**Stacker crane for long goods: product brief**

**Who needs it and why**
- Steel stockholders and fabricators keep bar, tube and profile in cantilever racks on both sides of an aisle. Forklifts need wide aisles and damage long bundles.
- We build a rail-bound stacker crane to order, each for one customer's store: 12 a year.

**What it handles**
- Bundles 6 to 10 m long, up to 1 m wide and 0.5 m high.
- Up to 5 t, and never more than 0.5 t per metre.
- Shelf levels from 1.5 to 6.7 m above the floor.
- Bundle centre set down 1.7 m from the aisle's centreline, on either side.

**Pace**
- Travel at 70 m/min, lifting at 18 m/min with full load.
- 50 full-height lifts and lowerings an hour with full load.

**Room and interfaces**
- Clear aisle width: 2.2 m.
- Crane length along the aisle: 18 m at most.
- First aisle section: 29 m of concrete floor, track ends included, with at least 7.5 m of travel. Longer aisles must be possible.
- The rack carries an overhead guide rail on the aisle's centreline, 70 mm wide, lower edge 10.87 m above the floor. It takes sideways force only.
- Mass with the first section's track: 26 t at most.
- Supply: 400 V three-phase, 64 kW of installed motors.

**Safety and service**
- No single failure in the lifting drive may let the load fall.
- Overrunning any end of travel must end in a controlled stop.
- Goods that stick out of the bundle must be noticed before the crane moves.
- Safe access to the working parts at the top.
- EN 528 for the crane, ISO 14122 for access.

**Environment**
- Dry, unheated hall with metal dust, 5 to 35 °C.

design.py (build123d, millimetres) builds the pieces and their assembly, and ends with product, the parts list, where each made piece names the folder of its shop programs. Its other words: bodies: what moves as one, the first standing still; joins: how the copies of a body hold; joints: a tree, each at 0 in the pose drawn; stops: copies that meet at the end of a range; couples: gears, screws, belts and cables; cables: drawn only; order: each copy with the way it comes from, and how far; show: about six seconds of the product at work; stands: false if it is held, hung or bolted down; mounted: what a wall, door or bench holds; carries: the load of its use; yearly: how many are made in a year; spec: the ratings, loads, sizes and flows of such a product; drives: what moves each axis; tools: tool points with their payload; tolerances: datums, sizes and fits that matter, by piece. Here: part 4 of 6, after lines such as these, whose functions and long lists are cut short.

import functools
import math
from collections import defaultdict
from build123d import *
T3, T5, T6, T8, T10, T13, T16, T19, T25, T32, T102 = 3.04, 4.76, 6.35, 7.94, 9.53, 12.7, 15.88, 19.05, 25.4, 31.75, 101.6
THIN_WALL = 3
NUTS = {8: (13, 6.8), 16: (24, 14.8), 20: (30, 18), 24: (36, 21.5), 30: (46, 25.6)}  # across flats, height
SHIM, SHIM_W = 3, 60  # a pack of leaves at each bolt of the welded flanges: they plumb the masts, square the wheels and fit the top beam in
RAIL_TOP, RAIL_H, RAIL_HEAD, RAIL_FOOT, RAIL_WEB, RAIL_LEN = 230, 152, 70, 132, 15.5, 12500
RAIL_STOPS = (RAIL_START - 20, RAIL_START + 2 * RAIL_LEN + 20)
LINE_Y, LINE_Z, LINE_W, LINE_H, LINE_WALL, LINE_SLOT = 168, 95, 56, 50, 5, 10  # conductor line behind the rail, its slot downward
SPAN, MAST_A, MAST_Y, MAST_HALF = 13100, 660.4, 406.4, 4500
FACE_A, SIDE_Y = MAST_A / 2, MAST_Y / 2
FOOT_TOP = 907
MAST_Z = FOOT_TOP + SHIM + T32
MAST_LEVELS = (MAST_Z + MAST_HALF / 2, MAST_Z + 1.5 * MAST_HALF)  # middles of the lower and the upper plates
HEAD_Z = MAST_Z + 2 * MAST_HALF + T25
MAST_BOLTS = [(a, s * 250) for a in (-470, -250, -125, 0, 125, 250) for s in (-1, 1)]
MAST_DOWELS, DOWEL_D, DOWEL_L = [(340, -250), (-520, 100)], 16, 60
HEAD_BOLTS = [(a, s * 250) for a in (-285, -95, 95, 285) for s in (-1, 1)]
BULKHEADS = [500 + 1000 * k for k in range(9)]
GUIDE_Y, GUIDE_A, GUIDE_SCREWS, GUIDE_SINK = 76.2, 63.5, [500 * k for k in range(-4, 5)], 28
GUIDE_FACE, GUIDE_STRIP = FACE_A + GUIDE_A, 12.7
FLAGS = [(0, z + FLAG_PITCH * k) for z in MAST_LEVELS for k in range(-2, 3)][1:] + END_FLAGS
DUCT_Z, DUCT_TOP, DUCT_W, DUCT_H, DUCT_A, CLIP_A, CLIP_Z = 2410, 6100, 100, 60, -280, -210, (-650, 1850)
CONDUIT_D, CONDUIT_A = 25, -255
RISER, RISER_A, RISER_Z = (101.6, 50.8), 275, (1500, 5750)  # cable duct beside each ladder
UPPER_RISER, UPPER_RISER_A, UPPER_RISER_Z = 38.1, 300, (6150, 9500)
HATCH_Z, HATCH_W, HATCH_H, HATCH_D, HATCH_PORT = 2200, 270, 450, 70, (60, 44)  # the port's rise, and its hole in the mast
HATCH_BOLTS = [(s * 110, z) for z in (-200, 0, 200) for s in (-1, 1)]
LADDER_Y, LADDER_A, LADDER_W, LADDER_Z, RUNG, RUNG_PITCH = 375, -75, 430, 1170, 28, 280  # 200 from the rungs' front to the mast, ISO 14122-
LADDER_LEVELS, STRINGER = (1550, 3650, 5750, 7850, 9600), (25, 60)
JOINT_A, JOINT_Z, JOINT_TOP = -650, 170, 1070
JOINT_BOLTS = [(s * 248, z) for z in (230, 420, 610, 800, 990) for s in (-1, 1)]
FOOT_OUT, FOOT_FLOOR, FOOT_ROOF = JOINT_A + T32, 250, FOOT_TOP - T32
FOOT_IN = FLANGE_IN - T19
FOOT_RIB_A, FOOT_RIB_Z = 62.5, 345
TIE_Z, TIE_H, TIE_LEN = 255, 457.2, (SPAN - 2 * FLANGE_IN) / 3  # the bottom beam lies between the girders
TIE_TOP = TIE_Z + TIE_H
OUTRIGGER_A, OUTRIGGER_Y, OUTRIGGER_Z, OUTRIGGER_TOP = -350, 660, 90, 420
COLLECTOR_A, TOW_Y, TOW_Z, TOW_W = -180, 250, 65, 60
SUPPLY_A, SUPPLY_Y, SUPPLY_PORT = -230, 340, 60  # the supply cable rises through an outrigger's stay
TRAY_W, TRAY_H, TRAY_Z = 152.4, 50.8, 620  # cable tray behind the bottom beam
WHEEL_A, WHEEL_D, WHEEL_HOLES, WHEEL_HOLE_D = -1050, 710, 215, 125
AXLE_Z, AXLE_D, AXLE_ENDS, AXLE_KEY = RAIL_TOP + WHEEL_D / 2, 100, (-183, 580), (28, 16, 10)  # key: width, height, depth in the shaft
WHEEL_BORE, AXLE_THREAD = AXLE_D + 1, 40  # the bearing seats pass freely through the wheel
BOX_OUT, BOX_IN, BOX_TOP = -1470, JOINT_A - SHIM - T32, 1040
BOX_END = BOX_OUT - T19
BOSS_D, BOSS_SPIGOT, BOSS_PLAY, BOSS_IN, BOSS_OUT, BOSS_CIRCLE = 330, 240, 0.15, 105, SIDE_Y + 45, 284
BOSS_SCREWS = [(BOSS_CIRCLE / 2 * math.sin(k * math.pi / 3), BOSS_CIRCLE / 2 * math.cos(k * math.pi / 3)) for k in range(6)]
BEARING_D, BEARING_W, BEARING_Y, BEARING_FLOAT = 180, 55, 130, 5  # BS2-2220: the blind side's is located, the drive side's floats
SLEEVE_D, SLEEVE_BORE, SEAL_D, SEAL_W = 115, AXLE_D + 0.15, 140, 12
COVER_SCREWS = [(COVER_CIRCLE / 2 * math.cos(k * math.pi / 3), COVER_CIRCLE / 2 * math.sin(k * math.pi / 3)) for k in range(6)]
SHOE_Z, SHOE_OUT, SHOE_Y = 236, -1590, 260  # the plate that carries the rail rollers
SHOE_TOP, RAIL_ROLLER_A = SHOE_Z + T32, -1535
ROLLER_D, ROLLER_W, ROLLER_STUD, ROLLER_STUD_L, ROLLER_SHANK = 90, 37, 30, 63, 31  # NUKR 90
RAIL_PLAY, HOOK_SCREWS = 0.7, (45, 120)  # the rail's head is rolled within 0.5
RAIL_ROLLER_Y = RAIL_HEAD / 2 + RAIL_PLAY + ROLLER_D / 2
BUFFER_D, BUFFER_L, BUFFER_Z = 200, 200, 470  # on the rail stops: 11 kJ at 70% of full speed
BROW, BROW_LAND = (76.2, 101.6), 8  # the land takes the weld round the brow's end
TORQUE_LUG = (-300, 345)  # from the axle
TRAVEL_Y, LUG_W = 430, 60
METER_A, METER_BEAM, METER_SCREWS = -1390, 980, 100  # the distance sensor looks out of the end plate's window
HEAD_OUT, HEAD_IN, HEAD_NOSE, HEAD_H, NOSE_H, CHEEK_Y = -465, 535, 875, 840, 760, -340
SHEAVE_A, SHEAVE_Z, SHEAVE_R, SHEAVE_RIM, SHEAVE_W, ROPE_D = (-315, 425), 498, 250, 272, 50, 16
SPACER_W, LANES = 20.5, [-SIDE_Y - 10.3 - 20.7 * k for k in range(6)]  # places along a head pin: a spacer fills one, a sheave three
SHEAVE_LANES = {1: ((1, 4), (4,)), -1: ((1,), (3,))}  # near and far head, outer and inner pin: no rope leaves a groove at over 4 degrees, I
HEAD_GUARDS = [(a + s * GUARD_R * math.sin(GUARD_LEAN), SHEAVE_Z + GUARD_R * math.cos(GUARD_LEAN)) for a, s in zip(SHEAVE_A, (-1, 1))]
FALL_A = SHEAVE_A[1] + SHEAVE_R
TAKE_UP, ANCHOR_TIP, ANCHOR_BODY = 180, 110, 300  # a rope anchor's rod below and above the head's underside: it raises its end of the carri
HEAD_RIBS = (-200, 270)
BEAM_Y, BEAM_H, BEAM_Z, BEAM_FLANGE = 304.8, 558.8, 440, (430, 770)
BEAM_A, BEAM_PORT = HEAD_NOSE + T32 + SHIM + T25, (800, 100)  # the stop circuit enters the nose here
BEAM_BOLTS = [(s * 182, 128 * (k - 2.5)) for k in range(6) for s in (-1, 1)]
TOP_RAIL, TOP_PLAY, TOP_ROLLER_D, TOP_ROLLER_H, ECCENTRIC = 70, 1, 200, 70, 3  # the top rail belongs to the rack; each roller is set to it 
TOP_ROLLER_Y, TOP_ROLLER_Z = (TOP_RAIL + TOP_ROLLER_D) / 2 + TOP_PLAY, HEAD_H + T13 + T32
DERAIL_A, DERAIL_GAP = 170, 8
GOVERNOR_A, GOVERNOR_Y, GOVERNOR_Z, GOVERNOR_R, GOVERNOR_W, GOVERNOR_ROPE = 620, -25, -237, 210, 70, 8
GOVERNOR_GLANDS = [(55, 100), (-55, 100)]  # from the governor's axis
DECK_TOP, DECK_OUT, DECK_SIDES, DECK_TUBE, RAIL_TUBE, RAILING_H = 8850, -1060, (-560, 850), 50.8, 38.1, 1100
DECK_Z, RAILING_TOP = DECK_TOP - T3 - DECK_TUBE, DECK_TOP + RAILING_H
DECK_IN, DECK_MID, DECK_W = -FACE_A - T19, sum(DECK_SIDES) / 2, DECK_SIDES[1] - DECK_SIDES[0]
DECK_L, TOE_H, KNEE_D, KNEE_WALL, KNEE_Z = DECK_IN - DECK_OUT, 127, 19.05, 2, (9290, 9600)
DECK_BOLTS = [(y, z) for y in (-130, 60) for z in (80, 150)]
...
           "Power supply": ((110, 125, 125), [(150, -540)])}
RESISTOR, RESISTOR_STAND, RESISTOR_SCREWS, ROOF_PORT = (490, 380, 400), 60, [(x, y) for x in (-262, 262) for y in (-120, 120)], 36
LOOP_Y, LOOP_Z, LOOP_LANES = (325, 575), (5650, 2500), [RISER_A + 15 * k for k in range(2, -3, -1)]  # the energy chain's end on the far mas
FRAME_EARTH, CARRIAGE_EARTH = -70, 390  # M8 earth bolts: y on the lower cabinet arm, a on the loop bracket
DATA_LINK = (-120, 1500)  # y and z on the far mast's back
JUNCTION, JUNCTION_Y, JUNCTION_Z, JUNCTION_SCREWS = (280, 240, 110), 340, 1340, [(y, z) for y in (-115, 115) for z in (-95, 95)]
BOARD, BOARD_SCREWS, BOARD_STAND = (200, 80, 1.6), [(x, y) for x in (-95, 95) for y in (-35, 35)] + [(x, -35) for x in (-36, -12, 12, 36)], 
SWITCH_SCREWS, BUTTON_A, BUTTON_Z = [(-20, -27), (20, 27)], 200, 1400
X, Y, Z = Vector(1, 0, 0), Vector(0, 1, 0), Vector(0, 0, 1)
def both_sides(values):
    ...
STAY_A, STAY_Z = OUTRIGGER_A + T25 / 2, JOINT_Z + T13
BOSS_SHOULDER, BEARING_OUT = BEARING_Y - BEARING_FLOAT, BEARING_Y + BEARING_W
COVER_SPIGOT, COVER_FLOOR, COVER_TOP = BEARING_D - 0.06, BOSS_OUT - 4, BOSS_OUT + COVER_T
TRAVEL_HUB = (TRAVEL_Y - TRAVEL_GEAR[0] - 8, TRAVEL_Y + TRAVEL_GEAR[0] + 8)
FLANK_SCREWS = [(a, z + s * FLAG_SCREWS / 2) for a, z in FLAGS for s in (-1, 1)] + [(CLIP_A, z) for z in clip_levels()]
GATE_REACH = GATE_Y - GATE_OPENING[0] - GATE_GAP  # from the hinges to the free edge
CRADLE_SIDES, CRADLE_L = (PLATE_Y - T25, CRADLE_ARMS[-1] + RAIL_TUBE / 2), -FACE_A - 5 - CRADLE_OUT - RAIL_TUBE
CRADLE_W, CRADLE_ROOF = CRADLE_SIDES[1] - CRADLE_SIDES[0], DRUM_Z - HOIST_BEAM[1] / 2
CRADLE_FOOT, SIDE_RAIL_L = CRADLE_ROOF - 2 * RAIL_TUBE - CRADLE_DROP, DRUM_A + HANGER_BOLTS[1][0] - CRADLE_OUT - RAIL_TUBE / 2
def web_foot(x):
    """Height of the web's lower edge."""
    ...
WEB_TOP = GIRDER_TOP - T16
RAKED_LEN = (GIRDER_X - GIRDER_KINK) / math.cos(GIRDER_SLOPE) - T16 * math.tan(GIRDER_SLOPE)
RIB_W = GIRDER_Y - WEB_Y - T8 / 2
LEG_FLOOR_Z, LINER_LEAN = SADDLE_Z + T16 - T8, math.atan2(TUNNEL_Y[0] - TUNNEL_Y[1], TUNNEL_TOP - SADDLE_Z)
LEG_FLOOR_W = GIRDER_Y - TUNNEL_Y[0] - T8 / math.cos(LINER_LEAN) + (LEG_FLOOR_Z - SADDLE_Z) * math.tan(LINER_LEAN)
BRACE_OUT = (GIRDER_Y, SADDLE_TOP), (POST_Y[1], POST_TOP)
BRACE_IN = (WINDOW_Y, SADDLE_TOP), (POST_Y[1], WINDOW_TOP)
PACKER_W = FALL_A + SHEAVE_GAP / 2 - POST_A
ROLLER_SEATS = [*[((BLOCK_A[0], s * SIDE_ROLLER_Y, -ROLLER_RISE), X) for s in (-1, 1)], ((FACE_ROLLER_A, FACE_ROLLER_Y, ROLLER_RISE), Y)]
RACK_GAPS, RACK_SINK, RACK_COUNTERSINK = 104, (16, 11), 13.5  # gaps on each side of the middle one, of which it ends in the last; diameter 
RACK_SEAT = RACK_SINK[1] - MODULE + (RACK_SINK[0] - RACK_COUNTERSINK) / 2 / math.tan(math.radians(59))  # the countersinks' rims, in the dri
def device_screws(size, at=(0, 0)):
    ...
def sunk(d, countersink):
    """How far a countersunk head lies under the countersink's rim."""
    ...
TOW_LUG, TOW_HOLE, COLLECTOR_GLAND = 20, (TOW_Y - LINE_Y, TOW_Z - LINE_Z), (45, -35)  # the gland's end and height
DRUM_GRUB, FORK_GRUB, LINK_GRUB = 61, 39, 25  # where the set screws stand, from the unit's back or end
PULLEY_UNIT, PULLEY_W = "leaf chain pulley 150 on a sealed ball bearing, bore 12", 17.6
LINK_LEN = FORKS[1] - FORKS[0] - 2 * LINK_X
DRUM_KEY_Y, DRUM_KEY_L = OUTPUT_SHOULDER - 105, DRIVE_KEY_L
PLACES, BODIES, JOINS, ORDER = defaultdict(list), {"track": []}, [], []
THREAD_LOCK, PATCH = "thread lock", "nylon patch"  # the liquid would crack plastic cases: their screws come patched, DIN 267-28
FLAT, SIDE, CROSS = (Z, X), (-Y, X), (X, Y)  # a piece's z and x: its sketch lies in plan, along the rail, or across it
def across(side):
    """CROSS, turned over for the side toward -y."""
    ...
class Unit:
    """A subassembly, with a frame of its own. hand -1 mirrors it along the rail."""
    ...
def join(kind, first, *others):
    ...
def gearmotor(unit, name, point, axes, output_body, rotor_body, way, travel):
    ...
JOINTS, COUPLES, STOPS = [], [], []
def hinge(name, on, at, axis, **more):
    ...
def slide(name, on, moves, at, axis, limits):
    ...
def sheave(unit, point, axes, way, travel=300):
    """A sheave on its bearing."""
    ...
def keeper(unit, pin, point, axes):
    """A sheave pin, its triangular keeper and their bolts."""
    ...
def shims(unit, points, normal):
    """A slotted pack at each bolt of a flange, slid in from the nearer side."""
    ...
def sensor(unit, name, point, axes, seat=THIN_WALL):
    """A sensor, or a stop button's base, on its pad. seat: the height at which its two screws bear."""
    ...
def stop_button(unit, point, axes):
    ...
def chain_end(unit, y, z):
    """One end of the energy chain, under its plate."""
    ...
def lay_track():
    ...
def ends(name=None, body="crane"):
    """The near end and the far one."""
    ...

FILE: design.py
def build_foot(foot):
    middle = (FOOT_FLOOR + FOOT_ROOF) / 2
    floor = foot.put("Foot floor", (0, 0, FOOT_FLOOR + T13 / 2))
    web = foot.put("Foot diaphragm", (T13 / 2 - FACE_A, 0, middle + T13 / 2), CROSS, weld=[floor])
    sides = [foot.put("Foot side", (0, s * (SIDE_Y - T13 / 2), JOINT_Z), SIDE, s * Y, weld=[floor, web]) for s in (-1, 1)]
    flange = foot.put("Foot flange", (JOINT_A + T32 / 2, 0, JOINT_Z), CROSS, -X, weld=sides + [floor])
    wall = foot.put("Foot bulkhead", (FOOT_IN + T19 / 2, 0, middle - 5), CROSS, X, weld=sides + [floor])
    top = foot.put("Foot top", (0, 0, FOOT_TOP - T32 / 2), weld=sides + [flange, wall])
    for s, side in zip((-1, 1), sides):
        leg = foot.put("Outrigger", (OUTRIGGER_A, 0, OUTRIGGER_Z), across(s), s * Y, 500, weld=[side, top])
        stay = foot.put("Outrigger stay", (STAY_A, 0, STAY_Z), (s * Z, X), s * Y, 500, weld=[side, leg])
        foot.put("Foot rib", (FOOT_RIB_A, 0, FOOT_RIB_Z), across(s), s * Y, weld=[side, top])
    if foot.hand < 0:
        foot.put("Towing arm", (COLLECTOR_A + (TOW_LUG + T10) / 2, TOW_Y, TOW_Z), CROSS, -Z, weld=[stay])
        foot.put("Cable grommet", (SUPPLY_A, SUPPLY_Y, STAY_Z + T13 / 2), travel=30, press=[stay])
    return wall


def build_wheel_box(box, label):
    wheel_body, axle = f"{label} wheel", Vector(WHEEL_A, 0, AXLE_Z)
    flange = box.put("Wheel box flange", (BOX_IN + T32 / 2, 0, JOINT_Z), CROSS)
    sides = [box.put("Wheel box side", (WHEEL_A, s * (SIDE_Y - T19 / 2), AXLE_Z), SIDE, -X, weld=[flange]) for s in (-1, 1)]
    end = box.put("Wheel box end", (BOX_OUT - T19 / 2, 0, AXLE_Z), CROSS, -X, weld=sides)
    top = box.put("Wheel box top", (WHEEL_A, 0, BOX_TOP + T13 / 2), weld=sides + [end, flange])
    shoe = box.put("Roller shoe", (RAIL_ROLLER_A, 0, SHOE_Z + T32 / 2), way=-Z, weld=sides + [end])
    for s, side in zip((-1, 1), sides):
        box.put("Shoe gusset", [(a, s * SIDE_Y, SHOE_TOP) for a in (-1445, -1250)], across(s), s * Y, weld=[side, shoe])
    lug_y = TRAVEL_Y - LUG_W / 2
    brow = box.put("Brow", (BOX_END + BROW[0] / 2, (lug_y - T25 - SIDE_Y) / 2, BOX_TOP + T13 + BROW[1] / 2), SIDE, weld=[top])
    box.put("Torque plate", (WHEEL_A, lug_y - T25 / 2, AXLE_Z), SIDE, Y, weld=[brow])

    def end_plate(s, y):
        box.put("Axle plate", axle + s * Y * (y + T19 / 2), (s * Y, X), s * Y, 100, body=wheel_body)
        box.fasten("Bolt", 20, 55, [axle + s * Y * (y + T19)], s * Y, wheel_body, lock=THREAD_LOCK)

    wheel = box.put("Wheel", axle, (-Y, -Z), -Z, 800, body=wheel_body)
    keyed = box.part(f"{label} axle", wheel_body)
    shaft = keyed.put("Axle", axle, (Y, -Z), press=[wheel])
    keyed.put("Wheel key", axle - Z * (WHEEL_BORE / 2 - AXLE_KEY[2]), (-Z, Y), -Z, 40, press=[shaft])
    box.take(keyed, Y, 450)
    for s in (-1, 1):
        out = (s * Y, X)
        box.put("Axle sleeve", axle, out, s * Y, 550, body=wheel_body)
        boss = box.put("Bearing boss", axle, out, s * Y, 500)
        box.fasten("Sunk screw", 12, 60, [axle + Vector(u, s * (BOSS_OUT - sunk(12, GUIDE_SINK)), v) for u, v in BOSS_SCREWS], s * Y, lock=THREAD_LOCK)
        box.put("Boss seal", axle + s * Y * (BOSS_SHOULDER - SEAL_W), out, s * Y, 500, press=[boss])
        if s < 0:
            box.put("Locating ring", axle - Y * BOSS_SHOULDER, out, -Y, 150)
        rings = [box.place("Wheel bearing outer", axle + s * Y * BEARING_Y, out), box.place("Wheel bearing inner", axle + s * Y * BEARING_Y, out, wheel_body)]
        box.step(rings, s * Y, 470)
        join("press", rings[1], shaft)
        if s < 0:
            end_plate(s, BEARING_OUT)
        else:
            box.put("Drive sleeve", axle, out, Y, 420, body=wheel_body)
        cover = box.put("Drive cover" if s > 0 else "Blind cover", axle, out, s * Y, 420)
        box.fasten("Bolt", 10, 30, [axle + Vector(u, s * COVER_TOP, v) for u, v in COVER_SCREWS], s * Y)
    box.put("Boss seal", axle + Y * (COVER_TOP - SEAL_W), (Y, X), Y, 350, press=[cover])
    box.put("Drive key", axle + Y * TRAVEL_Y - Z * (AXLE_D / 2 - AXLE_KEY[2]), (-Z, Y), -Z, 40, body=wheel_body, press=[shaft])
    gearmotor(box, "Travel", axle + Y * TRAVEL_Y, FLAT, wheel_body, f"{label} travel rotor", Y, 330)
    end_plate(1, TRAVEL_HUB[1])
    box.fasten("Bolt", 24, 90, [axle + Vector(TORQUE_LUG[0], TRAVEL_Y + LUG_W / 2, TORQUE_LUG[1])], Y)
    box.put("Guide roller", [(RAIL_ROLLER_A, s * RAIL_ROLLER_Y, SHOE_Z) for s in (-1, 1)], (-Z, X), -Z, 80)
    box.put("Guide roller nut", [(RAIL_ROLLER_A, s * RAIL_ROLLER_Y, SHOE_TOP) for s in (-1, 1)], travel=50)
    box.put("Distance sensor", (METER_A, 0, BOX_TOP), (-Z, X), [-Z * 60, -X * 200])
    box.fasten("Bolt", 8, 16, [(METER_A, s * METER_SCREWS / 2, BOX_TOP - THIN_WALL) for s in (-1, 1)], -Z, then=-Z * 140 - X * 150)
    box.put("Cable gland", (METER_A, 0, BOX_TOP + T13), travel=20)

    number = len(PLACES["Wheel"])
    hinge(wheel_body, "crane", box.at(axle), Y)
    hinge(f"{label} travel rotor", "crane", box.at(axle + Y * TRAVEL_Y), Z)
    COUPLES.append({"follows": wheel_body, "drive": "travel", "ratio": math.degrees(2 / WHEEL_D), "between": [wheel, f"Rail-{number}"], "friction": True})
    COUPLES.append({"follows": f"{label} travel rotor", "drive": wheel_body, "ratio": TRAVEL_RATIO, "between": [f"Travel rotor-{number}", f"Travel output-{number}"], "unit": True})


def build_chassis():
    frame = Unit("bottom frame", "crane")
    level = TIE_Z + TIE_H / 2
    beams = [frame.put("Bottom beam", (0, 0, level), CROSS)]
    for end, foot in zip(ends(), ends("foot")):
        beam = frame.put("Bottom beam", (-end.hand * TIE_LEN, 0, level), CROSS, -end.hand * X, weld=beams[:1])
        join("weld", build_foot(foot), beam)
        frame.take(foot, -end.hand * X)
        seat = frame.put("Buffer seat", end.at((SEAT_A, 0, TIE_TOP + T25 / 2)), (end.hand * Z, end.hand * X), weld=[beam])
        frame.put("Buffer post", [end.at((a, y, SEAT_TOP + SEAT_POST[1])) for a, y in SEAT_POSTS], weld=[seat])
    for k in (0, -1, 1):
        frame.put("Cable tray", (k * TIE_LEN, SIDE_Y + TRAY_W / 2, TRAY_Z), CROSS, Y, weld=[f"Bottom beam-{(0, -1, 1).index(k) + 1}"])
    for end, box, label in zip(ends(), ends("wheel box"), ("near", "far")):
        end.steps = frame.steps
        build_wheel_box(box, label)
        end.take(box, -X)
        end.fasten("Bolt", 24, 65, [(BOX_IN, y, z) for y, z in JOINT_BOLTS], -X)
        shims(end, [(JOINT_A - SHIM, y, z) for y, z in JOINT_BOLTS], X)
        end.put("Rope tensioner", (SEAT_A, GOVERNOR_Y, SEAT_TOP), way=[X * 30, Z * 300])
        end.fasten("Bolt", 12, 25, [(SEAT_A + s * 180, GOVERNOR_Y + s * 45, SEAT_TOP + 10) for s in (-1, 1)], Z)
        end.put("Seat buffer", [(a, y, SEAT_TOP + SEAT_POST[1]) for a, y in SEAT_POSTS], travel=40)
    Unit(None, "crane").take(frame, travel=700)
    for end in ends():
        for s in (-1, 1):
            end.put("Rail hook", (SHOE_OUT - T19 / 2, 0, SHOE_Z + T32 / 2), across(s), s * Y)
        end.fasten("Bolt", 12, 40, [(SHOE_OUT - T19, y, SHOE_Z + T32 / 2) for y in both_sides(HOOK_SCREWS)], -X)
    end.put("Collector", (COLLECTOR_A, LINE_Y, LINE_Z), way=-X, travel=RAIL_STOPS[1] - SPAN / 2 + COLLECTOR_A + 100)  # fed in from the line's end
    end.fasten("Bolt", 10, 25, [(COLLECTOR_A + TOW_LUG / 2 + T10, TOW_Y, TOW_Z)], X, lock=PATCH)


def raked(unit, name, a, line, side, inward, weld):
    """A strip that lies along a slanted edge (two points y, z) of the plates beside it."""
    p, q = (Vector(a, side * y, z) for y, z in line)
    normal = X.cross((q - p).normalized())
    normal = normal if normal.Y * side * inward > 0 else -normal
    return unit.put(name, (p + q) / 2 + normal * T8 / 2, (normal, X), X, weld=weld)


def build_upright(up):
    saddle, post = (UPRIGHT_A + SADDLE_A) / 2, (UPRIGHT_A + POST_A) / 2
    outer = up.put("Saddle face", (UPRIGHT_A + T8 / 2, 0, SADDLE_Z), CROSS)
    inside = [up.put("Tunnel roof", (saddle, 0, TUNNEL_TOP + T25 / 2), way=X, weld=[outer])]
    inside += [raked(up, "Tunnel liner", saddle, ((TUNNEL_Y[0], SADDLE_Z), (TUNNEL_Y[1], TUNNEL_TOP)), s, 1, [outer, inside[0]]) for s in (-1, 1)]
    floors = [up.put("Leg floor", (saddle, s * (GIRDER_Y - LEG_FLOOR_W / 2), LEG_FLOOR_Z + T8 / 2), way=X, weld=[outer, liner]) for s, liner in zip((-1, 1), inside[1:])]
    inner = up.put("Saddle face", (SADDLE_A - T8 / 2, 0, SADDLE_Z), CROSS, X, weld=inside + floors)
    top = up.put("Saddle top", (saddle, 0, SADDLE_TOP - T13 / 2), weld=[outer, inner])
    posts, cheeks, sides = [], [], []
    for s, floor in zip((-1, 1), floors):
        sides.append(up.put("Saddle side", (UPRIGHT_A, s * (GIRDER_Y + T10 / 2), SADDLE_Z), SIDE, s * Y, weld=[outer, inner, top, floor]))
        back = up.put("Upright cheek", (UPRIGHT_A + T8 / 2, 0, SADDLE_TOP), across(s), weld=[top])
        strips = [up.put("Post strip", (post, s * (POST_Y[0] + T8 / 2), (SADDLE_TOP + POST_TOP) / 2), SIDE, X, weld=[back, top]),
                  up.put("Window strip", (post, s * (POST_Y[1] - T8 / 2), (SADDLE_TOP + WINDOW_TOP) / 2), SIDE, X, weld=[back, top])]
        strips += [raked(up, "Inner brace strip", post, BRACE_IN, s, 1, [back, top, strips[1]]), raked(up, "Outer brace strip", post, BRACE_OUT, s, -1, [back, top])]
        cheeks += [back, up.put("Upright cheek", (POST_A - T8 / 2, 0, SADDLE_TOP), across(s), X, weld=strips + [top])]
        posts.append(strips[0])
    yoke = up.put("Yoke", (post, 0, POST_TOP - YOKE_H / 2), SIDE, weld=posts)
    seats = [up.put("Block seat", (post, 0, SADDLE_TOP + T25 / 2), way=X, weld=[top]), up.put("Upright cap", (post, 0, POST_TOP + T25 / 2), weld=cheeks + [yoke])]
    for z, seat in zip(BLOCK_LEVELS, seats):
        up.put("Block stop", [(JACK_A, s * (BLOCK_Y + BLOCK_SET + T25 / 2), z + JACK_H / 2) for s in (-1, 1)], SIDE, X, weld=[seat])
    catch = up.put("Catch plate", (UPRIGHT_A + T19 / 2, 0, CATCH_Z), CROSS, -X, weld=cheeks[::2] + posts)
    up.put("Rear sheave plate", (FALL_A - SHEAVE_GAP / 2 - T19 / 2, 0, LOWER_SHEAVE_Z), CROSS, X, weld=posts)
    packers = [up.put("Sheave packer", (POST_A + PACKER_W / 2, s * (POST_Y[0] + 30), LOWER_SHEAVE_Z + sum(SHEAVE_BOX) / 2), SIDE, X, weld=[cheek]) for s, cheek in zip((-1, 1), cheeks[1::2])]
    up.put("Front sheave plate", (FALL_A + SHEAVE_GAP / 2 + T19 / 2, 0, LOWER_SHEAVE_Z), CROSS, X, weld=packers)
    a, y, z = SCANNER
    arm = up.put("Scanner arm", ((POST_A + a - T8) / 2, y, z), CROSS, X, weld=[cheeks[1]])
    up.put("Switch pad", (a - T8 / 2, y, z), CROSS, X, weld=[arm])
    if up.hand < 0:
        up.put("Junction pad", (SADDLE_A + T8 / 2, JUNCTION_Y, JUNCTION_Z), CROSS, X, weld=[inner])
        up.put("Loop bracket", (RISER_A, LOOP_Y[1], LOOP_Z[1]), way=-X, weld=[back])
    else:
        up.put("Limit cam", (UPRIGHT_A - CAM_W / 2, SWITCH_Y, sum(CAM_Z) / 2), CROSS, -X, weld=[catch])
        up.put("Switch pad", (UPRIGHT_A - T8 / 2, *LEVEL_SENSOR), CROSS, -X, weld=[catch])
    return inner, sides


def build_girder(side):
    """One of the carriage's two plate girders. Gives it with its web panels and its flanges, each by the half's hand."""
    girder, webs, flanges = Unit(f"girder {side}", "carriage"), {}, {}
    y, flange_y = side * WEB_Y, side * (GIRDER_Y - GIRDER_FLANGE / 2)
    for hand in (1, -1):
        half = Unit(None, "carriage", hand=hand)
        half.steps = girder.steps
        row = []
        for name, x in zip(("Middle web", "Quarter web", "End web"), WEB_SEAMS):
            row.append(half.put(name, (x, y, WEB_TOP), SIDE, X, weld=row[-1:] or webs.get(1, [])[:1]))
        webs[hand] = row
        top = half.put("Top flange", (GIRDER_X / 2, flange_y, GIRDER_TOP - T16 / 2), (side * Z, X), weld=row + flanges.get(1, [])[:1])
        bottom = half.put("Bottom flange", (GIRDER_KINK / 2, flange_y, GIRDER_Z + T16 / 2), way=-Z, weld=row[:2] + flanges.get(1, [])[1:2])
        along, normal = Vector(math.cos(GIRDER_SLOPE), 0, math.sin(GIRDER_SLOPE)), Vector(-math.sin(GIRDER_SLOPE), 0, math.cos(GIRDER_SLOPE))
        rake = half.put("Raked flange", Vector(GIRDER_KINK, flange_y, GIRDER_Z + T16) + along * RAKED_LEN / 2 - normal * T16 / 2, (normal, along), -Z, weld=row[1:] + [bottom])
        flanges[hand] = [top, bottom, rake]
        rib_y = side * (GIRDER_Y - RIB_W / 2)
        for x in (RIBS if hand > 0 else (0, *RIBS)):
            half.put("Girder rib", (x, rib_y, (WEB_TOP + web_foot(0)) / 2), CROSS, side * Y, weld=[row[x >= WEB_SEAMS[1]], top, bottom])
        half.put("End rib", (FORKS[-1], rib_y, (WEB_TOP + web_foot(FORKS[-1] + T8)) / 2), CROSS, side * Y, weld=[row[2], top])
    return girder, webs, flanges


def build_carriage():
    frame = Unit("carriage frame", "carriage")
    front, back = build_girder(-1), build_girder(1)

    def panel(girder, x):
        return girder[1][1 if x >= 0 else -1][sum(abs(x) > seam for seam in WEB_SEAMS[1:])]

    frame.take(front[0])
    beams = {x: frame.put("Cross beam", (x, 0, WEB_TOP - CROSS_BEAM[1] / 2), SIDE, Y, weld=[panel(front, x)]) for x in both_sides((0, *CROSS_BEAMS))}
    frame.take(back[0], Y)
    for x, beam in beams.items():
        join("weld", beam, panel(back, x))
    frame.put("Torque post", (FORKS[0] - CROSS_BEAM[0] / 2, FORK_LUG[1], GIRDER_TOP + SHAFT_Z - FORK_LUG[0]), (-X, Y), -X, weld=[beams[FORKS[0]]])
    for up in ends("upright", "carriage"):
        face, sides = build_upright(up)
        frame.take(up, -up.hand * X, 400)
        for (_, webs, flanges), side in zip((front, back), sides):
            top, _, rake = flanges[-up.hand]
            join("weld", face, webs[-up.hand][2], top, rake)
            join("weld", side, top, rake)
    Unit(None, "carriage").take(frame, travel=1300)


EARTH_BOLT = Vector(-FACE_A - T19, FRAME_EARTH, CABINET_Z + CABINET_BOLTS[0][1])


def build_mast(mast):
    near, flank_y = mast.hand > 0, SIDE_Y - T10 / 2

    def pair(names, a, y, axes, way, weld):
        """A lower and an upper plate, butt-welded: the saw takes 6 m."""
        lower = mast.put(names[0], (a, y, MAST_LEVELS[0]), axes, way, 500, weld=weld[0])
        return lower, mast.put(names[-1], (a, y, MAST_LEVELS[1]), axes, way, 500, weld=[lower, *weld[1]])

    bed = pair(["Mast side"], 0, flank_y, SIDE, Y, ([], []))
    front = pair(["Mast front"], FACE_A - T13 / 2, 0, CROSS, -Y, [[p] for p in bed])
    back = pair(["Lower back", "Mast back"], T13 / 2 - FACE_A, 0, CROSS, -Y, [[p] for p in bed])
    for z in BULKHEADS:
        mast.put("Mast bulkhead", (0, 0, MAST_Z + z), way=-Y, travel=450, weld=[plates[z > MAST_HALF] for plates in (bed, front, back)])
    lid = pair(["Mast flank", "Upper flank"] if near else ["Mast side"], 0, -flank_y, SIDE, -Y, list(zip(front, back)))
    mast.put("Mast foot", (0, 0, MAST_Z - T32 / 2), way=-Z, weld=[plates[0] for plates in (bed, front, back, lid)])
    cap = mast.put("Mast cap", (0, 0, HEAD_Z - T25 / 2), weld=[plates[1] for plates in (bed, front, back, lid)])
    mast.put("Platform pad", (-FACE_A - T19 / 2, 0, DECK_Z + DECK_BACK_H / 2), CROSS, -X, weld=back[1:])
    edge = LADDER_W / 2 + STRINGER[0] / 2
    for z in LADDER_LEVELS:
        mast.put("Ladder bracket", [(LADDER_A + s * (edge + T10 / 2), LADDER_Y, z) for s in (-1, 1)], CROSS, Y, weld=[bed[z > MAST_Z + MAST_HALF]])
    riser = mast.put("Riser", (RISER_A, SIDE_Y + RISER[1] / 2, sum(RISER_Z) / 2), way=Y, weld=bed)
    mast.put("Upper riser", (UPPER_RISER_A, SIDE_Y + UPPER_RISER / 2, sum(UPPER_RISER_Z) / 2), way=Y, weld=bed[1:])
    gusset = mast.put("Lift stop gusset", (FACE_A, LIFT_STOP[1], LIFT_STOP_Z + T25), SIDE, X, weld=[front[1], cap])
    mast.put("Lift stop", (FACE_A + LIFT_STOP_PLATE[0] / 2, LIFT_STOP[1] + LIFT_STOP_SHIFT, LIFT_STOP_Z + T25 / 2), way=X, weld=[front[1], gusset])
    mast.put("Switch pad", (BUTTON_A, SIDE_Y + T8 / 2, BUTTON_Z), SIDE, Y, weld=bed[:1])
    if near:
        for z, wall in zip(SWITCH_LEVELS, front):
            mast.put("Switch pad", (FACE_A + T8 / 2, SWITCH_Y, z), CROSS, X, weld=[wall])
        beam = mast.put("Hoist beam", (-FACE_A - HOIST_BEAM[0] / 2, sum(HOIST_ENDS) / 2, DRUM_Z), SIDE, -X, weld=back)
        mast.put("Gearbox pad", (PAD_A + T32 / 2, HOIST_Y, DRUM_Z), CROSS, -X, weld=[beam])
        mast.put("Hoist beam end", (DRUM_A, PLATE_Y + T25 / 2, DRUM_Z), SIDE, -Y, weld=[beam])
    else:
        mast.put("Cabinet arm", [(-FACE_A - T19 / 2, CABINET_Y, CABINET_Z + z) for z in sorted({z for _, z in CABINET_BOLTS})], CROSS, -X, weld=back[:1])
        mast.put("Switch pad", (-FACE_A - T8 / 2, *DATA_LINK), CROSS, -X, weld=back[:1])
        mast.put("Loop arm", (RISER_A, LOOP_Y[0], LOOP_Z[0]), way=Y, weld=[riser])

    for z, wall in zip(MAST_LEVELS, front):
        mast.put("Guide bar", (FACE_A, 0, z), CROSS, X)
        mast.fasten("Sunk screw", 12, 80, [(GUIDE_FACE - sunk(12, GUIDE_SINK), 0, z + dz) for dz in GUIDE_SCREWS], X)
        mast.put("Guide strip", [(FACE_A + T6 / 2, s * (GUIDE_Y + GUIDE_STRIP) / 2, z) for s in (-1, 1)], CROSS, X, weld=[wall])
    seat = Vector(*LIFT_STOP, LIFT_STOP_Z)
    mast.step([mast.place(name, seat, (-Z, X)) for name in ("Top buffer", "Buffer plunger")], -Z, 40)
    mast.fasten("Screw", 10, 35, [seat + Vector(x, y, -STOP_FLANGE[1]) for x, y in STOP_BOLTS], -Z, lock=THREAD_LOCK)
    doubler = mast.put("Mast doubler", (-FACE_A - T6 / 2, 0, HATCH_Z), CROSS, -X)
    mast.fasten("Bolt", 8, 16, [(-FACE_A - T6, y, HATCH_Z + z) for y, z in HATCH_BOLTS], -X)
    mast.put("Grommet", (-FACE_A - T6, 0, HATCH_Z + HATCH_PORT[0]), (-X, Y), -X, 20, press=[doubler])
    mast.put("Ladder", (LADDER_A, LADDER_Y, LADDER_Z), way=Y)
    for s in (-1, 1):
        mast.fasten("Bolt", 10, 25, [(LADDER_A + s * (edge + T10), LADDER_Y, z) for z in LADDER_LEVELS], s * X)
    stop_button(mast, (BUTTON_A, SIDE_Y + T8, BUTTON_Z), (Y, X))
    if near:
        for z in SWITCH_LEVELS:
            sensor(mast, "Limit switch", (FACE_A + T8, SWITCH_Y, z), CROSS)
        mast.put("Level flag", [(a, -SIDE_Y, z) for a, z in FLAGS], SIDE, -Y)
        mast.put("Trunking", (DUCT_A, -SIDE_Y, DUCT_Z), SIDE, -Y)
        mast.put("Conduit", (CONDUIT_A, -SIDE_Y, DUCT_TOP), SIDE, -Y)
        mast.fasten("Bolt", 8, 12, [(a, -SIDE_Y - THIN_WALL, z) for a, z in FLANK_SCREWS], -Y)
    else:
        sensor(mast, "Data link", (-FACE_A - T8, *DATA_LINK), (-X, Y))
        chain_end(mast, LOOP_Y[0], LOOP_Z[0])
        mast.fasten("Bolt", 8, 16, [EARTH_BOLT], -X)


def erect_masts():
    for number, (end, mast) in enumerate(zip(ends(), ends("mast")), 1):
        build_mast(mast)
        shims(end, [(a, y, FOOT_TOP) for a, y in MAST_BOLTS], Z)
        end.take(mast, [Z * 800, -X * 2500])
        for s in (-1, 1):
            row = [(a, y) for a, y in MAST_BOLTS if s * y > 0]
            end.fasten("Bolt", 24, 100, [(a, y, MAST_Z) for a, y in row], Z, then=s * Y * 800)
            end.put("Nut", [(a, y, FOOT_ROOF) for a, y in row], (-Z, X), [-Z * 40, s * Y * 800])
        # Once the mast is plumb, the dowel holes are reamed through both flanges
        end.put("Dowel", [(a, y, MAST_Z - DOWEL_L) for a, y in MAST_DOWELS], travel=70, press=[f"Foot top-{number}", f"Mast foot-{number}"])

def fit_carriage():
    for end in ends(body="carriage"):
        end.put("Safety gear", (UPRIGHT_A, 0, CATCH_Z), (-X, Y), [Z * 1000, X * 400])
        end.put("Block washer", [(UPRIGHT_A + T19, y, CATCH_Z + z) for y, z in CATCH_BOLTS], CROSS, X, 600)
        end.fasten("Bolt", 16, 55, [(UPRIGHT_A + T19 + BLOCK_WASHER[2], y, CATCH_Z + z) for y, z in CATCH_BOLTS], X, then=X * 600)
        for z in BLOCK_LEVELS:
            holder = end.part(f"roller block {len(PLACES['Roller block']) + 1}", offset=(0, 0, z + T102 / 2))
            holder.put("Roller block", (0, 0, 0))
            for (a, y, rise), way in ROLLER_SEATS:  # with thread lock
                holder.put("Guide roller", (a, y, end.hand * rise), (-way, Z), [-way * (ROLLER_STUD_L + 0.5), end.hand * Z * 150])
            end.take(holder, [Z * 20, X * 500])
            end.put("Block washer", [(a, y, z + T102) for a, y in BLOCK_BOLTS], way=[Z * 30, X * 500])
            end.fasten("Screw", 16, 130, [(a, y, z + T102 + BLOCK_WASHER[2]) for a, y in BLOCK_BOLTS], Z, then=X * 500)
            for s in (-1, 1):
                end.fasten("Set screw", 16, 30, [(JACK_A + a, s * (BLOCK_Y + 30), z + JACK_H / 2) for a in JACK_SCREWS], s * Y, then=X * 500)
        sheave(end, (FALL_A, 0, LOWER_SHEAVE_Z), CROSS, [Z * 450, X * 200])
        keeper(end, "Carriage pin", (FALL_A + SHEAVE_GAP / 2 + T19, 0, LOWER_SHEAVE_Z), CROSS)
        end.fasten("Bolt", 12, 80, [(FALL_A + SHEAVE_GAP / 2 + T19, y, LOWER_SHEAVE_Z + z) for y, z in CARRIAGE_GUARDS], X, lock=THREAD_LOCK)
        if end.hand > 0:
            sensor(end, "Flag sensor", (UPRIGHT_A - T8, *LEVEL_SENSOR), (-X, Y))
        sensor(end, "End scanner", SCANNER, CROSS)
        posts = [(SPAN / 2 - CURTAIN_X, s * CURTAIN_Y, GIRDER_TOP) for s in (-1, 1)]
        end.put("Light curtain", posts)
        end.fasten("Bolt", 10, 25, [(a + s * CURTAIN_SCREWS / 2, y, z + 10) for a, y, z in posts for s in (-1, 1)], Z)
    chain_end(end, LOOP_Y[1], LOOP_Z[1])
    end.fasten("Bolt", 8, 12, [(CARRIAGE_EARTH, LOOP_Y[1], LOOP_Z[1] + T10 / 2)], Z)
    wall = SADDLE_A + T8
    end.put("Junction box", (wall, JUNCTION_Y, JUNCTION_Z), CROSS, X)
    end.fasten("Screw", 6, 12, [(wall + 5, JUNCTION_Y + y, JUNCTION_Z + z) for y, z in JUNCTION_SCREWS], X, then=X * JUNCTION[2])
    end.put("Sensor board", (wall + BOARD_STAND, JUNCTION_Y, JUNCTION_Z), (X, -Y), X)
    end.fasten("Screw", 3, 8, [(wall + BOARD_STAND + BOARD[2], JUNCTION_Y + y, JUNCTION_Z + z) for y, z in BOARD_SCREWS], X, then=X * JUNCTION[2])
    end.put("Junction lid", (wall + JUNCTION[2] + 14, JUNCTION_Y, JUNCTION_Z), (-X, Y), X)


CENTRE_SENSOR = Vector(CHEEK_OUT + PAD[0] / 2, CENTRE_Y, CENTRE_Z)


def rollers_and_anchors(stage, rollers, up):
    """Twelve track rollers and two chain anchors, for the base (up -1) or the top slide."""
    for s in (-1, 1):
        stage.put("Fork roller", [(s * CHEEK_X, y, SLIDE_Z + up * TRACK_Z) for y in both_sides(rollers)], (-s * X, Y), [-s * X * (FORK_STUD_L + 1), -up * Z * 80])
        stage.put("Fork roller nut", [(s * CHEEK_OUT, y, SLIDE_Z + up * TRACK_Z) for y in both_sides(rollers)], (s * X, Y), s * X, 25)
        anchor, lug = stage.part(f"chain anchor {len(PLACES['Chain anchor']) + 1}"), Vector(s * ANCHOR_X, -s * ANCHOR_Y, SLIDE_Z + up * ANCHOR_Z)
        anchor.put("Chain anchor", lug, (s * Y, X))
        anchor.put("Anchor nut", lug + s * Y * T19 / 2, (s * Y, X), -s * Y, 50)
        stage.take(anchor, [s * Y * 45, -up * Z * 20], 0)
        stage.put("Anchor nut", lug - s * Y * T19 / 2, (-s * Y, X), -s * Y, 30)


def build_fork(number, x):
    origin, lengthwise, cheek_x, lead = (x, 0, GIRDER_TOP), (X, Y), CHEEK_X + CHEEK_T / 2, x == 0
    middle_body, top_body, stops = f"middle slide {number}", f"top slide {number}", {}
    fork = Unit(f"fork {number}", "carriage", origin)
    cheeks = [fork.put("Base cheek", (-cheek_x, 0, T13 + BASE_CHEEK_H / 2), lengthwise)]
    spacers = fork.put("Base tie", [(0, y, T13 + 22.5) for y in both_sides((200, 600))], SIDE, X, weld=cheeks)
    cheeks.append(fork.put("Base cheek", (cheek_x, 0, T13 + BASE_CHEEK_H / 2), lengthwise, X, weld=spacers))
    for s, cheek in zip((-1, 1), cheeks):
        fork.put("Fork seat", (0, s * FORK_SEAT_Y, T13 / 2), (Z, s * X), -Z, weld=cheeks)
        fork.put("Chain lug", (s * (CHEEK_X + LUG_X) / 2, -s * ANCHOR_Y, SLIDE_Z - ANCHOR_Z), (Y, s * X), weld=[cheek])
        stops[s, -1] = fork.put("Slide stop", (s * cheek_x, s * SLIDE_STOP_Y, SLIDE_Z - CHEEK_GAP + T10 / 2), weld=[cheek])
    fork.put("Switch pad", CENTRE_SENSOR - Z * T8 / 2, way=X, weld=cheeks[1:])
    sensor(fork, "Flag sensor", CENTRE_SENSOR, FLAT)
    rollers_and_anchors(fork, BASE_ROLLERS, -1)

    middle = fork.part(f"{middle_body} with rack", middle_body)
    middle.put("Middle slide", (0, 0, SLIDE_Z))
    rack = middle.put("Fork rack", (0, 0, RACK_Z), way=-Z)
    middle.fasten("Sunk screw", 6, 25, [(0, y, RACK_Z + RACK_SEAT + sunk(6, RACK_COUNTERSINK)) for y in RACK_SCREWS], -Z, then=-Z * 20, lock=THREAD_LOCK)
    fork.take(middle, Y, FORK_LEN + 50)

    top = fork.part(f"{top_body} with rollers", top_body)
    deck = top.put("Top slide plate", (0, 0, TOP_Z + T13 / 2))
    for s in (-1, 1):
        cheek = top.put("Top cheek", (s * cheek_x, 0, TOP_Z - TOP_CHEEK_H / 2), lengthwise, -Z, weld=[deck])
        top.put("Chain lug", (s * (CHEEK_X + LUG_X) / 2, -s * ANCHOR_Y, SLIDE_Z + ANCHOR_Z), (Y, s * X), -Z, weld=[deck, cheek])
        stops[s, 1] = top.put("Slide stop", (s * cheek_x, s * SLIDE_STOP_Y, SLIDE_Z + CHEEK_GAP - T10 / 2), way=-Z, weld=[cheek])
    top.put("Centre flag", (CHEEK_OUT + CENTRE_FLAG / 2, CENTRE_Y, SLIDE_Z + TRACK_Z), (Z, Y), X, weld=[cheek])
    rollers_and_anchors(top, TOP_ROLLERS, 1)
    fork.take(top, Y, FORK_LEN + 50)

    heads = {}
    for s in (-1, 1):
        heads[s], = fork.fasten("Screw", 10, 16, [(s * SLIDE_W / 2, s * STOP_SCREW, SLIDE_Z)], s * X, middle_body, s * X * 60)
        for up, body in ((-1, "carriage"), (1, top_body)):
            row = [Vector(0, y, SLIDE_Z + up * TRACK_Z) for y in both_sides(SIDE_GUIDES)]
            fork.put("Side guide", [spot + s * X * (TRACK_X + GUIDE_PLAY) for spot in row], (s * X, Y), s * X, GUIDE_L + 10, body=body)
            fork.put("Guide nut", [spot + s * X * CHEEK_OUT for spot in row], (s * X, Y), s * X, 25, body=body)
    for s in (-1, 1):
        tongue, centre = fork.part(f"chain pulley {2 * number - (s < 0)}", middle_body), (s * CHAIN_X, s * PULLEY_Y, SLIDE_Z)
        tongue.put("Pulley tongue", (0, s * SLIDE_LEN / 2, SLIDE_Z), (s * X, s * Y))
        tongue.step([tongue.place("Chain pulley", centre, lengthwise), tongue.place("Pulley race", centre, lengthwise)], s * X, 60)
        tongue.fasten("Screw", 12, 40, [(s * (CHAIN_X + PULLEY_W / 2), s * PULLEY_Y, SLIDE_Z)], s * X, lock=THREAD_LOCK)
        fork.take(tongue, s * Y, 200)
        fork.fasten("Screw", 10, 150, [(0, s * (SLIDE_LEN / 2 + TONGUE_L), SLIDE_Z + t * TONGUE_SCREW_Z) for t in (-1, 1)], s * Y, middle_body)

    pinion = fork.put("Fork pinion", (0, 0, SHAFT_Z), (X, Z), -Z, 100, body="fork shaft")
    keyed = fork.part(f"fork shaft {number}", "fork shaft")
    shaft = keyed.put("Fork shaft", (0, 0, SHAFT_Z), (X, Z), press=[pinion])
    key_z = SHAFT_Z + SHAFT_D / 2 - SHAFT_KEY[2]
    keyed.put("Pinion key", (0, 0, key_z), press=[shaft])
    fork.take(keyed, X, 400)
    for s in (-1, 1):
        wall = s * CHEEK_OUT
        fork.step([fork.place("Fork bearing housing", (wall, 0, SHAFT_Z), (s * X, Y)), fork.place("Fork bearing inner", (wall, 0, SHAFT_Z), (s * X, Z), "fork shaft")], s * X, 200)
        fork.fasten("Bolt", 12, 30, [(wall + s * 15, t * UCFL_BOLTS / 2, SHAFT_Z) for t in (-1, 1)], s * X)
    fork.fasten("Set screw", 8, 6, [(s * (CHEEK_OUT + FORK_GRUB), 0, SHAFT_Z + SHAFT_D / 2 + 6) for s in (-1, 1)], Z, "fork shaft")
    fork.put("Link key", [(s * SHAFT_KEY_X, 0, key_z) for s in ((-1, 1) if number < len(FORKS) else (-1,))], travel=30, body="fork shaft", press=[shaft])

    half = FORK_STROKE / 2
    stage = "forks" if lead else middle_body
    slide(stage, "carriage", middle_body, (x, 0, GIRDER_TOP + SLIDE_Z), Y, [-half, half])
    slide(top_body, middle_body, top_body, (x, 0, GIRDER_TOP + TOP_Z), Y, [-half, half])
    per_degree = math.radians(MODULE * TEETH / 2)
    COUPLES.append({"follows": "fork shaft", "drive": stage, "ratio": 1 / per_degree, "between": [pinion, rack]} if lead else
                   {"follows": stage, "drive": "fork shaft", "ratio": per_degree, "between": [rack, pinion]})
    COUPLES.append({"follows": top_body, "drive": stage, "ratio": 1, "cable": True})
    STOPS.extend({"joint": top_body if up > 0 else stage, "at": up * s * half, "between": [heads[s], stop]} for (s, up), stop in stops.items())
    return fork


def fit_forks():
    bed = Unit(None, "carriage")
    for number, x in enumerate(FORKS, 1):
        bed.take(build_fork(number, x), [X * 130, Z * 400])
        bed.fasten("Bolt", 16, 30, [(x + s * FORK_BOLT_X, t * FORK_BOLT_Y, GIRDER_TOP + T13) for s in (-1, 1) for t in (-1, 1)], Z)
        if x < FORKS[-1]:
            bed.put("Line shaft", (x + LINK_X + LINK_LEN / 2, 0, GIRDER_TOP + SHAFT_Z), (X, Z), [X * 130, Z * 400], body="fork shaft")
    hubs = [x + s * (LINK_X + LINK_GRUB) for x in FORKS for s in (-1, 1)][1:-1]
    bed.fasten("Set screw", 8, 20, [(x, -SHAFT_D / 2 - 20, GIRDER_TOP + SHAFT_Z) for x in hubs], -Y, "fork shaft")
    centre = Vector(FORKS[0] - FORK_DRIVE_X, 0, GIRDER_TOP + SHAFT_Z)
    gearmotor(bed, "Fork", centre, (Y, -Z), "fork shaft", "fork rotor", [-X * 130, Z * 500], 0)
    bed.fasten("Bolt", 16, 50, [centre + Vector(-LUG_W / 4, FORK_LUG[1], -FORK_LUG[0])], -X, then=-X * 300)
    hinge("fork shaft", "carriage", centre, -X)
    hinge("fork rotor", "carriage", centre, Y)
    COUPLES.append({"follows": "fork rotor", "drive": "fork shaft", "ratio": FORK_RATIO, "between": ["Fork rotor-1", "Fork output-1"], "unit": True})


def fit_hoist():
    end = ends()[0]
    hoist = end.part(offset=(DRUM_A, 0, DRUM_Z))
    gearmotor(hoist, "Hoist", (0, HOIST_Y, 0), FLAT, "drum", "hoist rotor", -X, 700)
    hoist.fasten("Bolt", 24, 65, [(PAD_A - DRUM_A - 35, HOIST_Y + y, z) for y, z in FOOT_BOLTS], -X)
    hoist.put("Drive key", (0, HOIST_Y + DRUM_KEY_Y, OUTPUT_D / 2 - OUTPUT_KEY[2]), (Z, Y), travel=40, body="drum", press=["Hoist output-1"])
    coupling = [hoist.place(name, (0, DRUM_ENDS[1], 0), (Y, Z), "drum") for name in ("Coupling hub", "Coupling sleeve")]
    hoist.step(coupling, -Y, 250)
    join("press", coupling[0], "Hoist output-1")
    drum = hoist.part("rope drum", "drum")
    stub = drum.put("Drum stub", (0, DRUM_ENDS[0], 0), SIDE)
    tail = drum.put("Drum tail flange", (0, DRUM_ENDS[0] + T19 / 2, 0), SIDE, -Y, weld=[stub])
    disc = drum.put("Drum inner disc", (0, DISC_Y, 0), SIDE, Y, weld=[stub])
    barrel = drum.put("Drum barrel", (0, BARREL_Y, 0), SIDE, Y, weld=[tail, disc])
    drive = drum.put("Drum drive flange", (0, DRUM_ENDS[1] - T25 / 2, 0), SIDE, Y, weld=[barrel])
    for name, s in (("Drum sleeve", 1), ("Plain drum sleeve", -1)):
        drum.put(name, (0, BARREL_Y, 0), (Y, s * (X - Z)), -s * (X + Z).normalized(), weld=[tail, drive])
    hoist.take(drum, -Y, 700)
    for s in (-1, 1):
        hoist.fasten("Bolt", 20, 45, [(a, DRUM_ENDS[1] + COUPLING_T, z) for a, z in COUPLING_BOLTS if s * z > 0], Y, "drum", s * Z * 280)
    outside = PLATE_Y - T25
    side = hoist.put("Drum plate", (0, PLATE_Y - T25 / 2, 0), SIDE, -Y)
    hoist.fasten("Bolt", 20, 50, [(a, outside, z) for a, z in PLATE_BOLTS], -Y)
    # Once the drum is level, the dowel holes are reamed through both plates
    hoist.put("Dowel", [(a, outside, z) for a, z in PLATE_DOWELS], (Y, X), -Y, 70, press=[side, "Hoist beam end-1"])
    rings = [hoist.place("Drum bearing housing", (0, outside, 0), SIDE), hoist.place("Drum bearing insert", (0, outside, 0), SIDE, "drum")]
    hoist.step(rings, -Y, 100)
    hoist.fasten("Set screw", 12, 12, [(STUB_D / 2 + 12, outside - DRUM_GRUB, 0)], X, "drum")
    hoist.fasten("Bolt", 20, 45, [(a, outside - 22, z) for a, z in UNIT_BOLTS], -Y)
    hinge("drum", "crane", hoist.at((0, 0, 0)), Y)
    hinge("hoist rotor", "crane", hoist.at((0, HOIST_Y, 0)), Z)
    COUPLES.append({"follows": "drum", "drive": "lift", "ratio": math.degrees(2 / DRUM_R), "cable": True})
    COUPLES.append({"follows": "hoist rotor", "drive": "drum", "ratio": HOIST_RATIO, "between": ["Hoist rotor-1", "Hoist output-1"], "unit": True})

    cradle, mid, corner = end.part("hoist cradle"), sum(CRADLE_SIDES) / 2, CRADLE_SIDES[0] + RAIL_TUBE / 2
    front, low = CRADLE_OUT + RAIL_TUBE / 2, CRADLE_FOOT + RAIL_TUBE / 2
    rail = cradle.put("Cradle rail", (front, mid, CRADLE_ROOF - RAIL_TUBE / 2), SIDE)
    arms = cradle.put("Cradle arm", [(CRADLE_OUT + RAIL_TUBE + CRADLE_L / 2, y, CRADLE_ROOF - T13 / 2) for y in CRADLE_ARMS], way=X, weld=[rail])
    posts = cradle.put("Cradle post", [(front, y, CRADLE_FOOT + RAIL_TUBE + CRADLE_DROP / 2) for y in (corner, *CRADLE_ARMS[1:])], way=-Z, weld=[rail])
    lower = cradle.put("Cradle rail", (front, mid, low), SIDE, -Z, weld=posts)
    cradle.put("Drip tray", (CRADLE_OUT + RAIL_TUBE + 300, mid, CRADLE_ROOF - T13 - T3 / 2), way=-Z, weld=arms)
    side = cradle.put("Cradle side rail", (CRADLE_OUT + RAIL_TUBE + SIDE_RAIL_L / 2, corner, low), CROSS, X, weld=[lower])
    cradle.put("Cradle hanger", [(DRUM_A + a, outside - T6 / 2, DRUM_Z + z) for a, z in HANGER_BOLTS], SIDE, -Y, weld=[side])
    end.take(cradle, -Z)
    end.fasten("Bolt", 10, 25, [(a, y, CRADLE_ROOF - T13) for a in CRADLE_SCREWS for y in CRADLE_ARMS], -Z)
    hoist.fasten("Bolt", 10, 25, [(a, outside - T6, z) for a, z in HANGER_BOLTS], -Y)


def hang_gate(deck, hinge_post, latch_post):
    body, rows = f"gate {len(PLACES['Gate stop']) + 1}", [GATE_OPENING[0] + GATE_GAP + GATE_TUBE / 2, GATE_Y - HINGE_LEAF - GATE_TUBE / 2]
    stop = deck.put("Gate stop", (GATE_A + (GATE_TUBE + T6) / 2, GATE_OPENING[0] + (GATE_GAP + GATE_TUBE) / 2, KNEE_Z[1]), CROSS, Y, 100, weld=[latch_post])
    pins = deck.put("Hinge pin", [(GATE_A, GATE_Y, z) for z in HINGE_Z], way=-Y, travel=100, weld=[hinge_post])
    gate, level = deck.part(f"{body} with hinges", body), (GATE_FOOT + RAILING_TOP) / 2
    free = gate.put("Gate stile", (GATE_A, rows[0], level))
    rails = gate.put("Gate rail", [(GATE_A, sum(rows) / 2, z) for z in (*KNEE_Z, RAILING_TOP - GATE_TUBE / 2)], SIDE, Y, weld=[free])
    hung = gate.put("Gate stile", (GATE_A, rows[1], level), way=Y, weld=rails)
    barrels = gate.put("Hinge barrel", [(GATE_A, GATE_Y, z) for z in HINGE_Z], way=Y, weld=[hung])
    deck.take(gate, [Z * HINGE_H, -X * 200])
    corner = 2 * THIN_WALL  # fully open, the rounded corner of its free stile meets the side handrail
    along, aside = GATE_REACH - corner, GATE_TUBE / 2 - corner
    swing = 90 + math.degrees(math.asin((HINGE_LEAF - corner) / math.hypot(along, aside)) - math.atan2(aside, along))
    hinge(body, "crane", deck.at((GATE_A, GATE_Y, HINGE_Z[0])), -deck.hand * Z, range=[0, swing], lifts_off=True, holds_by=[pins[0], barrels[0]])
    STOPS.append({"joint": body, "at": 0, "between": [free, stop]})
    STOPS.append({"joint": body, "at": swing, "between": [free, f"Side handrail-{len(PLACES['Side handrail'])}"]})


def build_platform(deck):
    (left, right), frame_z, toe_z, rail_z = DECK_SIDES, DECK_Z + DECK_TUBE / 2, DECK_TOP + TOE_H / 2 - 20, RAILING_TOP - RAIL_TUBE / 2
    back = deck.put("Deck back", (DECK_IN - DECK_BACK_T / 2, 0, DECK_Z), CROSS)
    joists = deck.put("Deck joist", [((DECK_OUT + DECK_TUBE + DECK_IN - DECK_BACK_T) / 2, y, frame_z) for y in (left + DECK_TUBE / 2, DECK_MID, right - DECK_TUBE / 2)], CROSS, -X, weld=[back])
    front = deck.put("Deck front", (DECK_OUT + DECK_TUBE / 2, DECK_MID, frame_z), SIDE, -X, weld=joists)
    floor = deck.put("Deck plate", (0, 0, DECK_TOP - T3 / 2), weld=joists[::2] + [front, back])
    out, rows = DECK_OUT + RAIL_TUBE / 2, (left + RAIL_TUBE / 2, DECK_MID, right - RAIL_TUBE / 2)
    level = (DECK_TOP + RAILING_TOP - RAIL_TUBE) / 2
    posts = deck.put("Railing post", [(out, y, level) for y in rows], weld=[floor])
    rear = deck.put("Railing post", [(REAR_A, y, level) for y in rows[::2]], weld=[floor, back])
    inner = deck.put("Gate post", [(REAR_A, s * GATE_POST_Y, DECK_TOP + RAILING_H / 2) for s in (-1, 1)], weld=[floor, back])
    for k in (0, 1):
        deck.put("Front knee rail", [(out, (rows[k] + rows[k + 1]) / 2, z) for z in KNEE_Z], SIDE, -X, weld=posts[k:k + 2])
        deck.put("Side knee rail", [((out + REAR_A) / 2, rows[2 * k], z) for z in KNEE_Z], CROSS, (2 * k - 1) * Y, weld=[posts[2 * k], rear[k]])
    deck.put("Return knee rail", [(REAR_A, (rows[0] - GATE_POST_Y) / 2, z) for z in KNEE_Z], SIDE, X, weld=[rear[0], inner[0]])
    rail, sides = deck.put("Front handrail", (out, DECK_MID, rail_z), SIDE, weld=posts), []
    for k, s in enumerate((-1, 1)):
        sides.append(deck.put("Side handrail", ((out + REAR_A + RAIL_TUBE) / 2, rows[2 * k], rail_z), CROSS, weld=[rail, rear[k]]))
        deck.put("Side toe board", (DECK_OUT + DECK_L / 2, DECK_SIDES[k] + s * T3 / 2, toe_z), SIDE, s * Y, weld=[posts[2 * k], rear[k]])
    deck.put("Return handrail", (REAR_A, (rows[0] - GATE_POST_Y) / 2, rail_z), SIDE, weld=[sides[0], inner[0]])
    toe = deck.put("Front toe board", (DECK_OUT - T3 / 2, DECK_MID, toe_z), CROSS, -X, weld=posts)
    deck.put("Toe splice", (DECK_OUT - 1.5 * T3, DECK_MID, toe_z), CROSS, -X, weld=[toe])
    deck.put("Rope kerb", (0, 0, DECK_TOP + T10 / 2), travel=100)
    deck.fasten("Bolt", 8, 12, [(a, y, DECK_TOP - T3) for a, y in KERB_BOLTS], -Z)
    hang_gate(deck, rear[1], inner[1])


def build_head(head):
    wall_y = SIDE_Y - T13 / 2
    base = head.put("Head base", (0, 0, T32 / 2))
    web = head.put("Head web", (0, -wall_y, 0), SIDE, weld=[base])
    side = head.put("Head side", (0, wall_y, 0), SIDE, weld=[base])
    back = head.put("Head end", (HEAD_OUT + T13 / 2, 0, 0), CROSS, -X, weld=[base, web, side])
    step = head.put("Head step", (HEAD_IN - T13 / 2, 0, (HEAD_H + NOSE_H - 60) / 2), CROSS, weld=[web, side])
    nose = head.put("Nose top", ((HEAD_IN + HEAD_NOSE) / 2, 0, NOSE_H + T13 / 2), weld=[web, side, step])
    head.put("Head flange", (HEAD_NOSE + T32 / 2, 0, BEAM_Z), CROSS, X, weld=[web, side, nose])
    cheek = head.put("Head cheek", (0, CHEEK_Y + T13 / 2, 0), SIDE, weld=[base])
    top = head.put("Head top", (0, 0, HEAD_H + T13 / 2), weld=[web, side, back, step, cheek])
    head.put("Head rib", [(a, CHEEK_Y - 12.5, (HEAD_H + T32) / 2) for a in HEAD_RIBS], CROSS, -Y, weld=[cheek])
    head.put("Top roller seat", (0, 0, TOP_ROLLER_Z - T32 / 2), weld=[top])
    head.put("Derail stop", (DERAIL_A, 0, HEAD_H + T13), CROSS, weld=[top])
    head.put("Governor cheek", [(GOVERNOR_A, GOVERNOR_Y + s * (GOVERNOR_W + T13) / 2, GOVERNOR_Z) for s in (-1, 1)], SIDE, -Z, weld=[base])

    head.put("Top roller", [(0, s * TOP_ROLLER_Y, TOP_ROLLER_Z) for s in (-1, 1)], travel=100)
    head.fasten("Bolt", 24, 100, [(0, s * TOP_ROLLER_Y, TOP_ROLLER_Z + TOP_ROLLER_H) for s in (-1, 1)], Z, lock=THREAD_LOCK)
    governor, reach, body = Vector(GOVERNOR_A, GOVERNOR_Y, GOVERNOR_Z), GOVERNOR_W / 2 + T13, f"governor {1 + (head.hand < 0)}"
    head.step([head.place("Governor body", governor, SIDE), head.place("Governor wheel", governor, SIDE, body)], -Z, 500)
    hinge(body, "crane", head.at(governor), Y)
    head.fasten("Bolt", 24, 120, [governor - Y * reach], -Y, lock=THREAD_LOCK)
    head.put("Nut", governor + Y * reach, (Y, X), Y, 50)
    head.put("Cable gland", [governor + Vector(u, reach, v) for u, v in GOVERNOR_GLANDS], (Y, X), Y, 20)
    head.put("Cable gland", (BEAM_PORT[0], SIDE_Y, BEAM_PORT[1]), (Y, X), Y, 20)
    anchor = head.part(f"rope anchor {head.hand}", offset=(FALL_A, SHEAVE_R, 0))
    anchor.put("Rope anchor", (0, 0, 0))
    anchor.put("Nut", (0, 0, 0), (-Z, X), travel=ANCHOR_TIP + 30)
    head.take(anchor, -Z, ANCHOR_TIP + 10)
    head.put("Nut", (FALL_A, SHEAVE_R, T32), travel=ANCHOR_TIP)
    head.put("Lock nut", (FALL_A, SHEAVE_R, T32 + NUTS[24][1]), travel=ANCHOR_TIP)
    for a, way, sheaves in zip(SHEAVE_A, (-X, X), SHEAVE_LANES[head.hand]):
        for k, y in enumerate(LANES):
            if k in sheaves:
                sheave(head, (a, y, SHEAVE_Z), SIDE, way, 500)
            elif k - 1 not in sheaves and k + 1 not in sheaves:
                head.put("Sheave spacer", (a, y, SHEAVE_Z), SIDE, way, 250)
        keeper(head, "Head pin", (a, CHEEK_Y, SHEAVE_Z), SIDE)
    head.fasten("Bolt", 12, 130, [(a, CHEEK_Y, z) for a, z in HEAD_GUARDS], -Y, lock=THREAD_LOCK)


def close_the_portal():
    for end in ends():
        head = end.part(f"head {end.hand}", offset=(0, 0, HEAD_Z))
        build_head(head)
        end.take(head, travel=600)
        end.fasten("Bolt", 20, 55, [(a, y, HEAD_Z - T25) for a, y in HEAD_BOLTS], -Z)
    beam, level, length = Unit("top beam", "crane"), HEAD_Z + BEAM_Z, SPAN / 2 - BEAM_A
    lengths = []
    for s in (-1, 1):  # two lengths, butt-welded: the saw takes 6 m
        lengths.append(beam.put("Top beam", (s * length / 2, 0, level), CROSS, X, weld=lengths))
        beam.put("Beam flange", (s * (length + T25 / 2), 0, level), CROSS, s * X, weld=lengths[-1:])
    Unit(None, "crane").take(beam, travel=900)
    for end, deck in zip(ends(), ends("platform")):
        end.fasten("Bolt", 20, 55, [(BEAM_A, y, level + z) for y, z in BEAM_BOLTS], X)
        shims(end, [(HEAD_NOSE + T32, y, level + z) for y, z in BEAM_BOLTS], X)
        build_platform(deck)
        end.take(deck, -X, 900)
        end.fasten("Bolt", 16, 35, [(DECK_IN - DECK_BACK_T, y, DECK_Z + z) for y, z in DECK_BOLTS], -X, then=Z * 1300 - X * 500)


PANEL_A = -FACE_A - T19 - CABINET_STAND - T6


def fit_cabinet():
    end, out = ends()[1], (-X, -Y)
    back, roof = -FACE_A - T19, CABINET_Z + CABINET[1] / 2
    end.put("Cabinet", (back, CABINET_Y, CABINET_Z), out, [-X * 60, Y * 1200])
    panel = end.part("mounting panel")
    panel.put("Mounting panel", (PANEL_A + T6 / 2, CABINET_Y, CABINET_Z), CROSS)
    for name, (size, places) in DEVICES.items():
        panel.put(name, [(PANEL_A, CABINET_Y + y, CABINET_Z + z) for y, z in places], out, -X)
    panel.fasten("Screw", 6, 10, [(PANEL_A - THIN_WALL, CABINET_Y + y, CABINET_Z + z) for size, places in DEVICES.values() for at in places for y, z in device_screws(size, at)], -X, lock=PATCH)
    end.take(panel, -X, 500)
    end.fasten("Bolt", 12, 45, [(PANEL_A, CABINET_Y + y, CABINET_Z + z) for y, z in CABINET_BOLTS], -X)
    door = end.part("door with fan", offset=(back - CABINET[2] - DOOR_DEPTH, CABINET_Y, CABINET_Z))
    door.put("Cabinet door", (0, 0, 0), CROSS)
    door.put("Filter fan", (2 + THIN_WALL, 0, -LOUVRE_Z), CROSS, X)
    door.fasten("Screw", 4, 16, [(2 + 2 * THIN_WALL, y, z - LOUVRE_Z) for y, z in FAN_SCREWS], X)
    end.take(door, -X)
    end.put("Braking resistor", (back - CABINET[2] / 2, CABINET_Y, roof), (Z, Y))
    end.fasten("Screw", 6, 12, [(back - CABINET[2] / 2 + a, CABINET_Y + y, roof + THIN_WALL) for y, a in RESISTOR_SCREWS], Z)


REACH = SPAN / 2 - BOX_END + BUFFER_L
TRAVEL = [RAIL_STOPS[0] + REACH, RAIL_STOPS[1] - REACH]
SET_DOWN = SEAT_TOP + SEAT_POST[1] + SEAT_BUFFER[1] - TUNNEL_TOP

slide("travel", "track", "crane", (0, 0, RAIL_TOP), X, TRAVEL)
slide("lift", "crane", "carriage", (0, 0, GIRDER_TOP), Z, [SET_DOWN, LIFT])
MOUNTED = lay_track()
build_chassis()
build_carriage()
erect_masts()
fit_carriage()
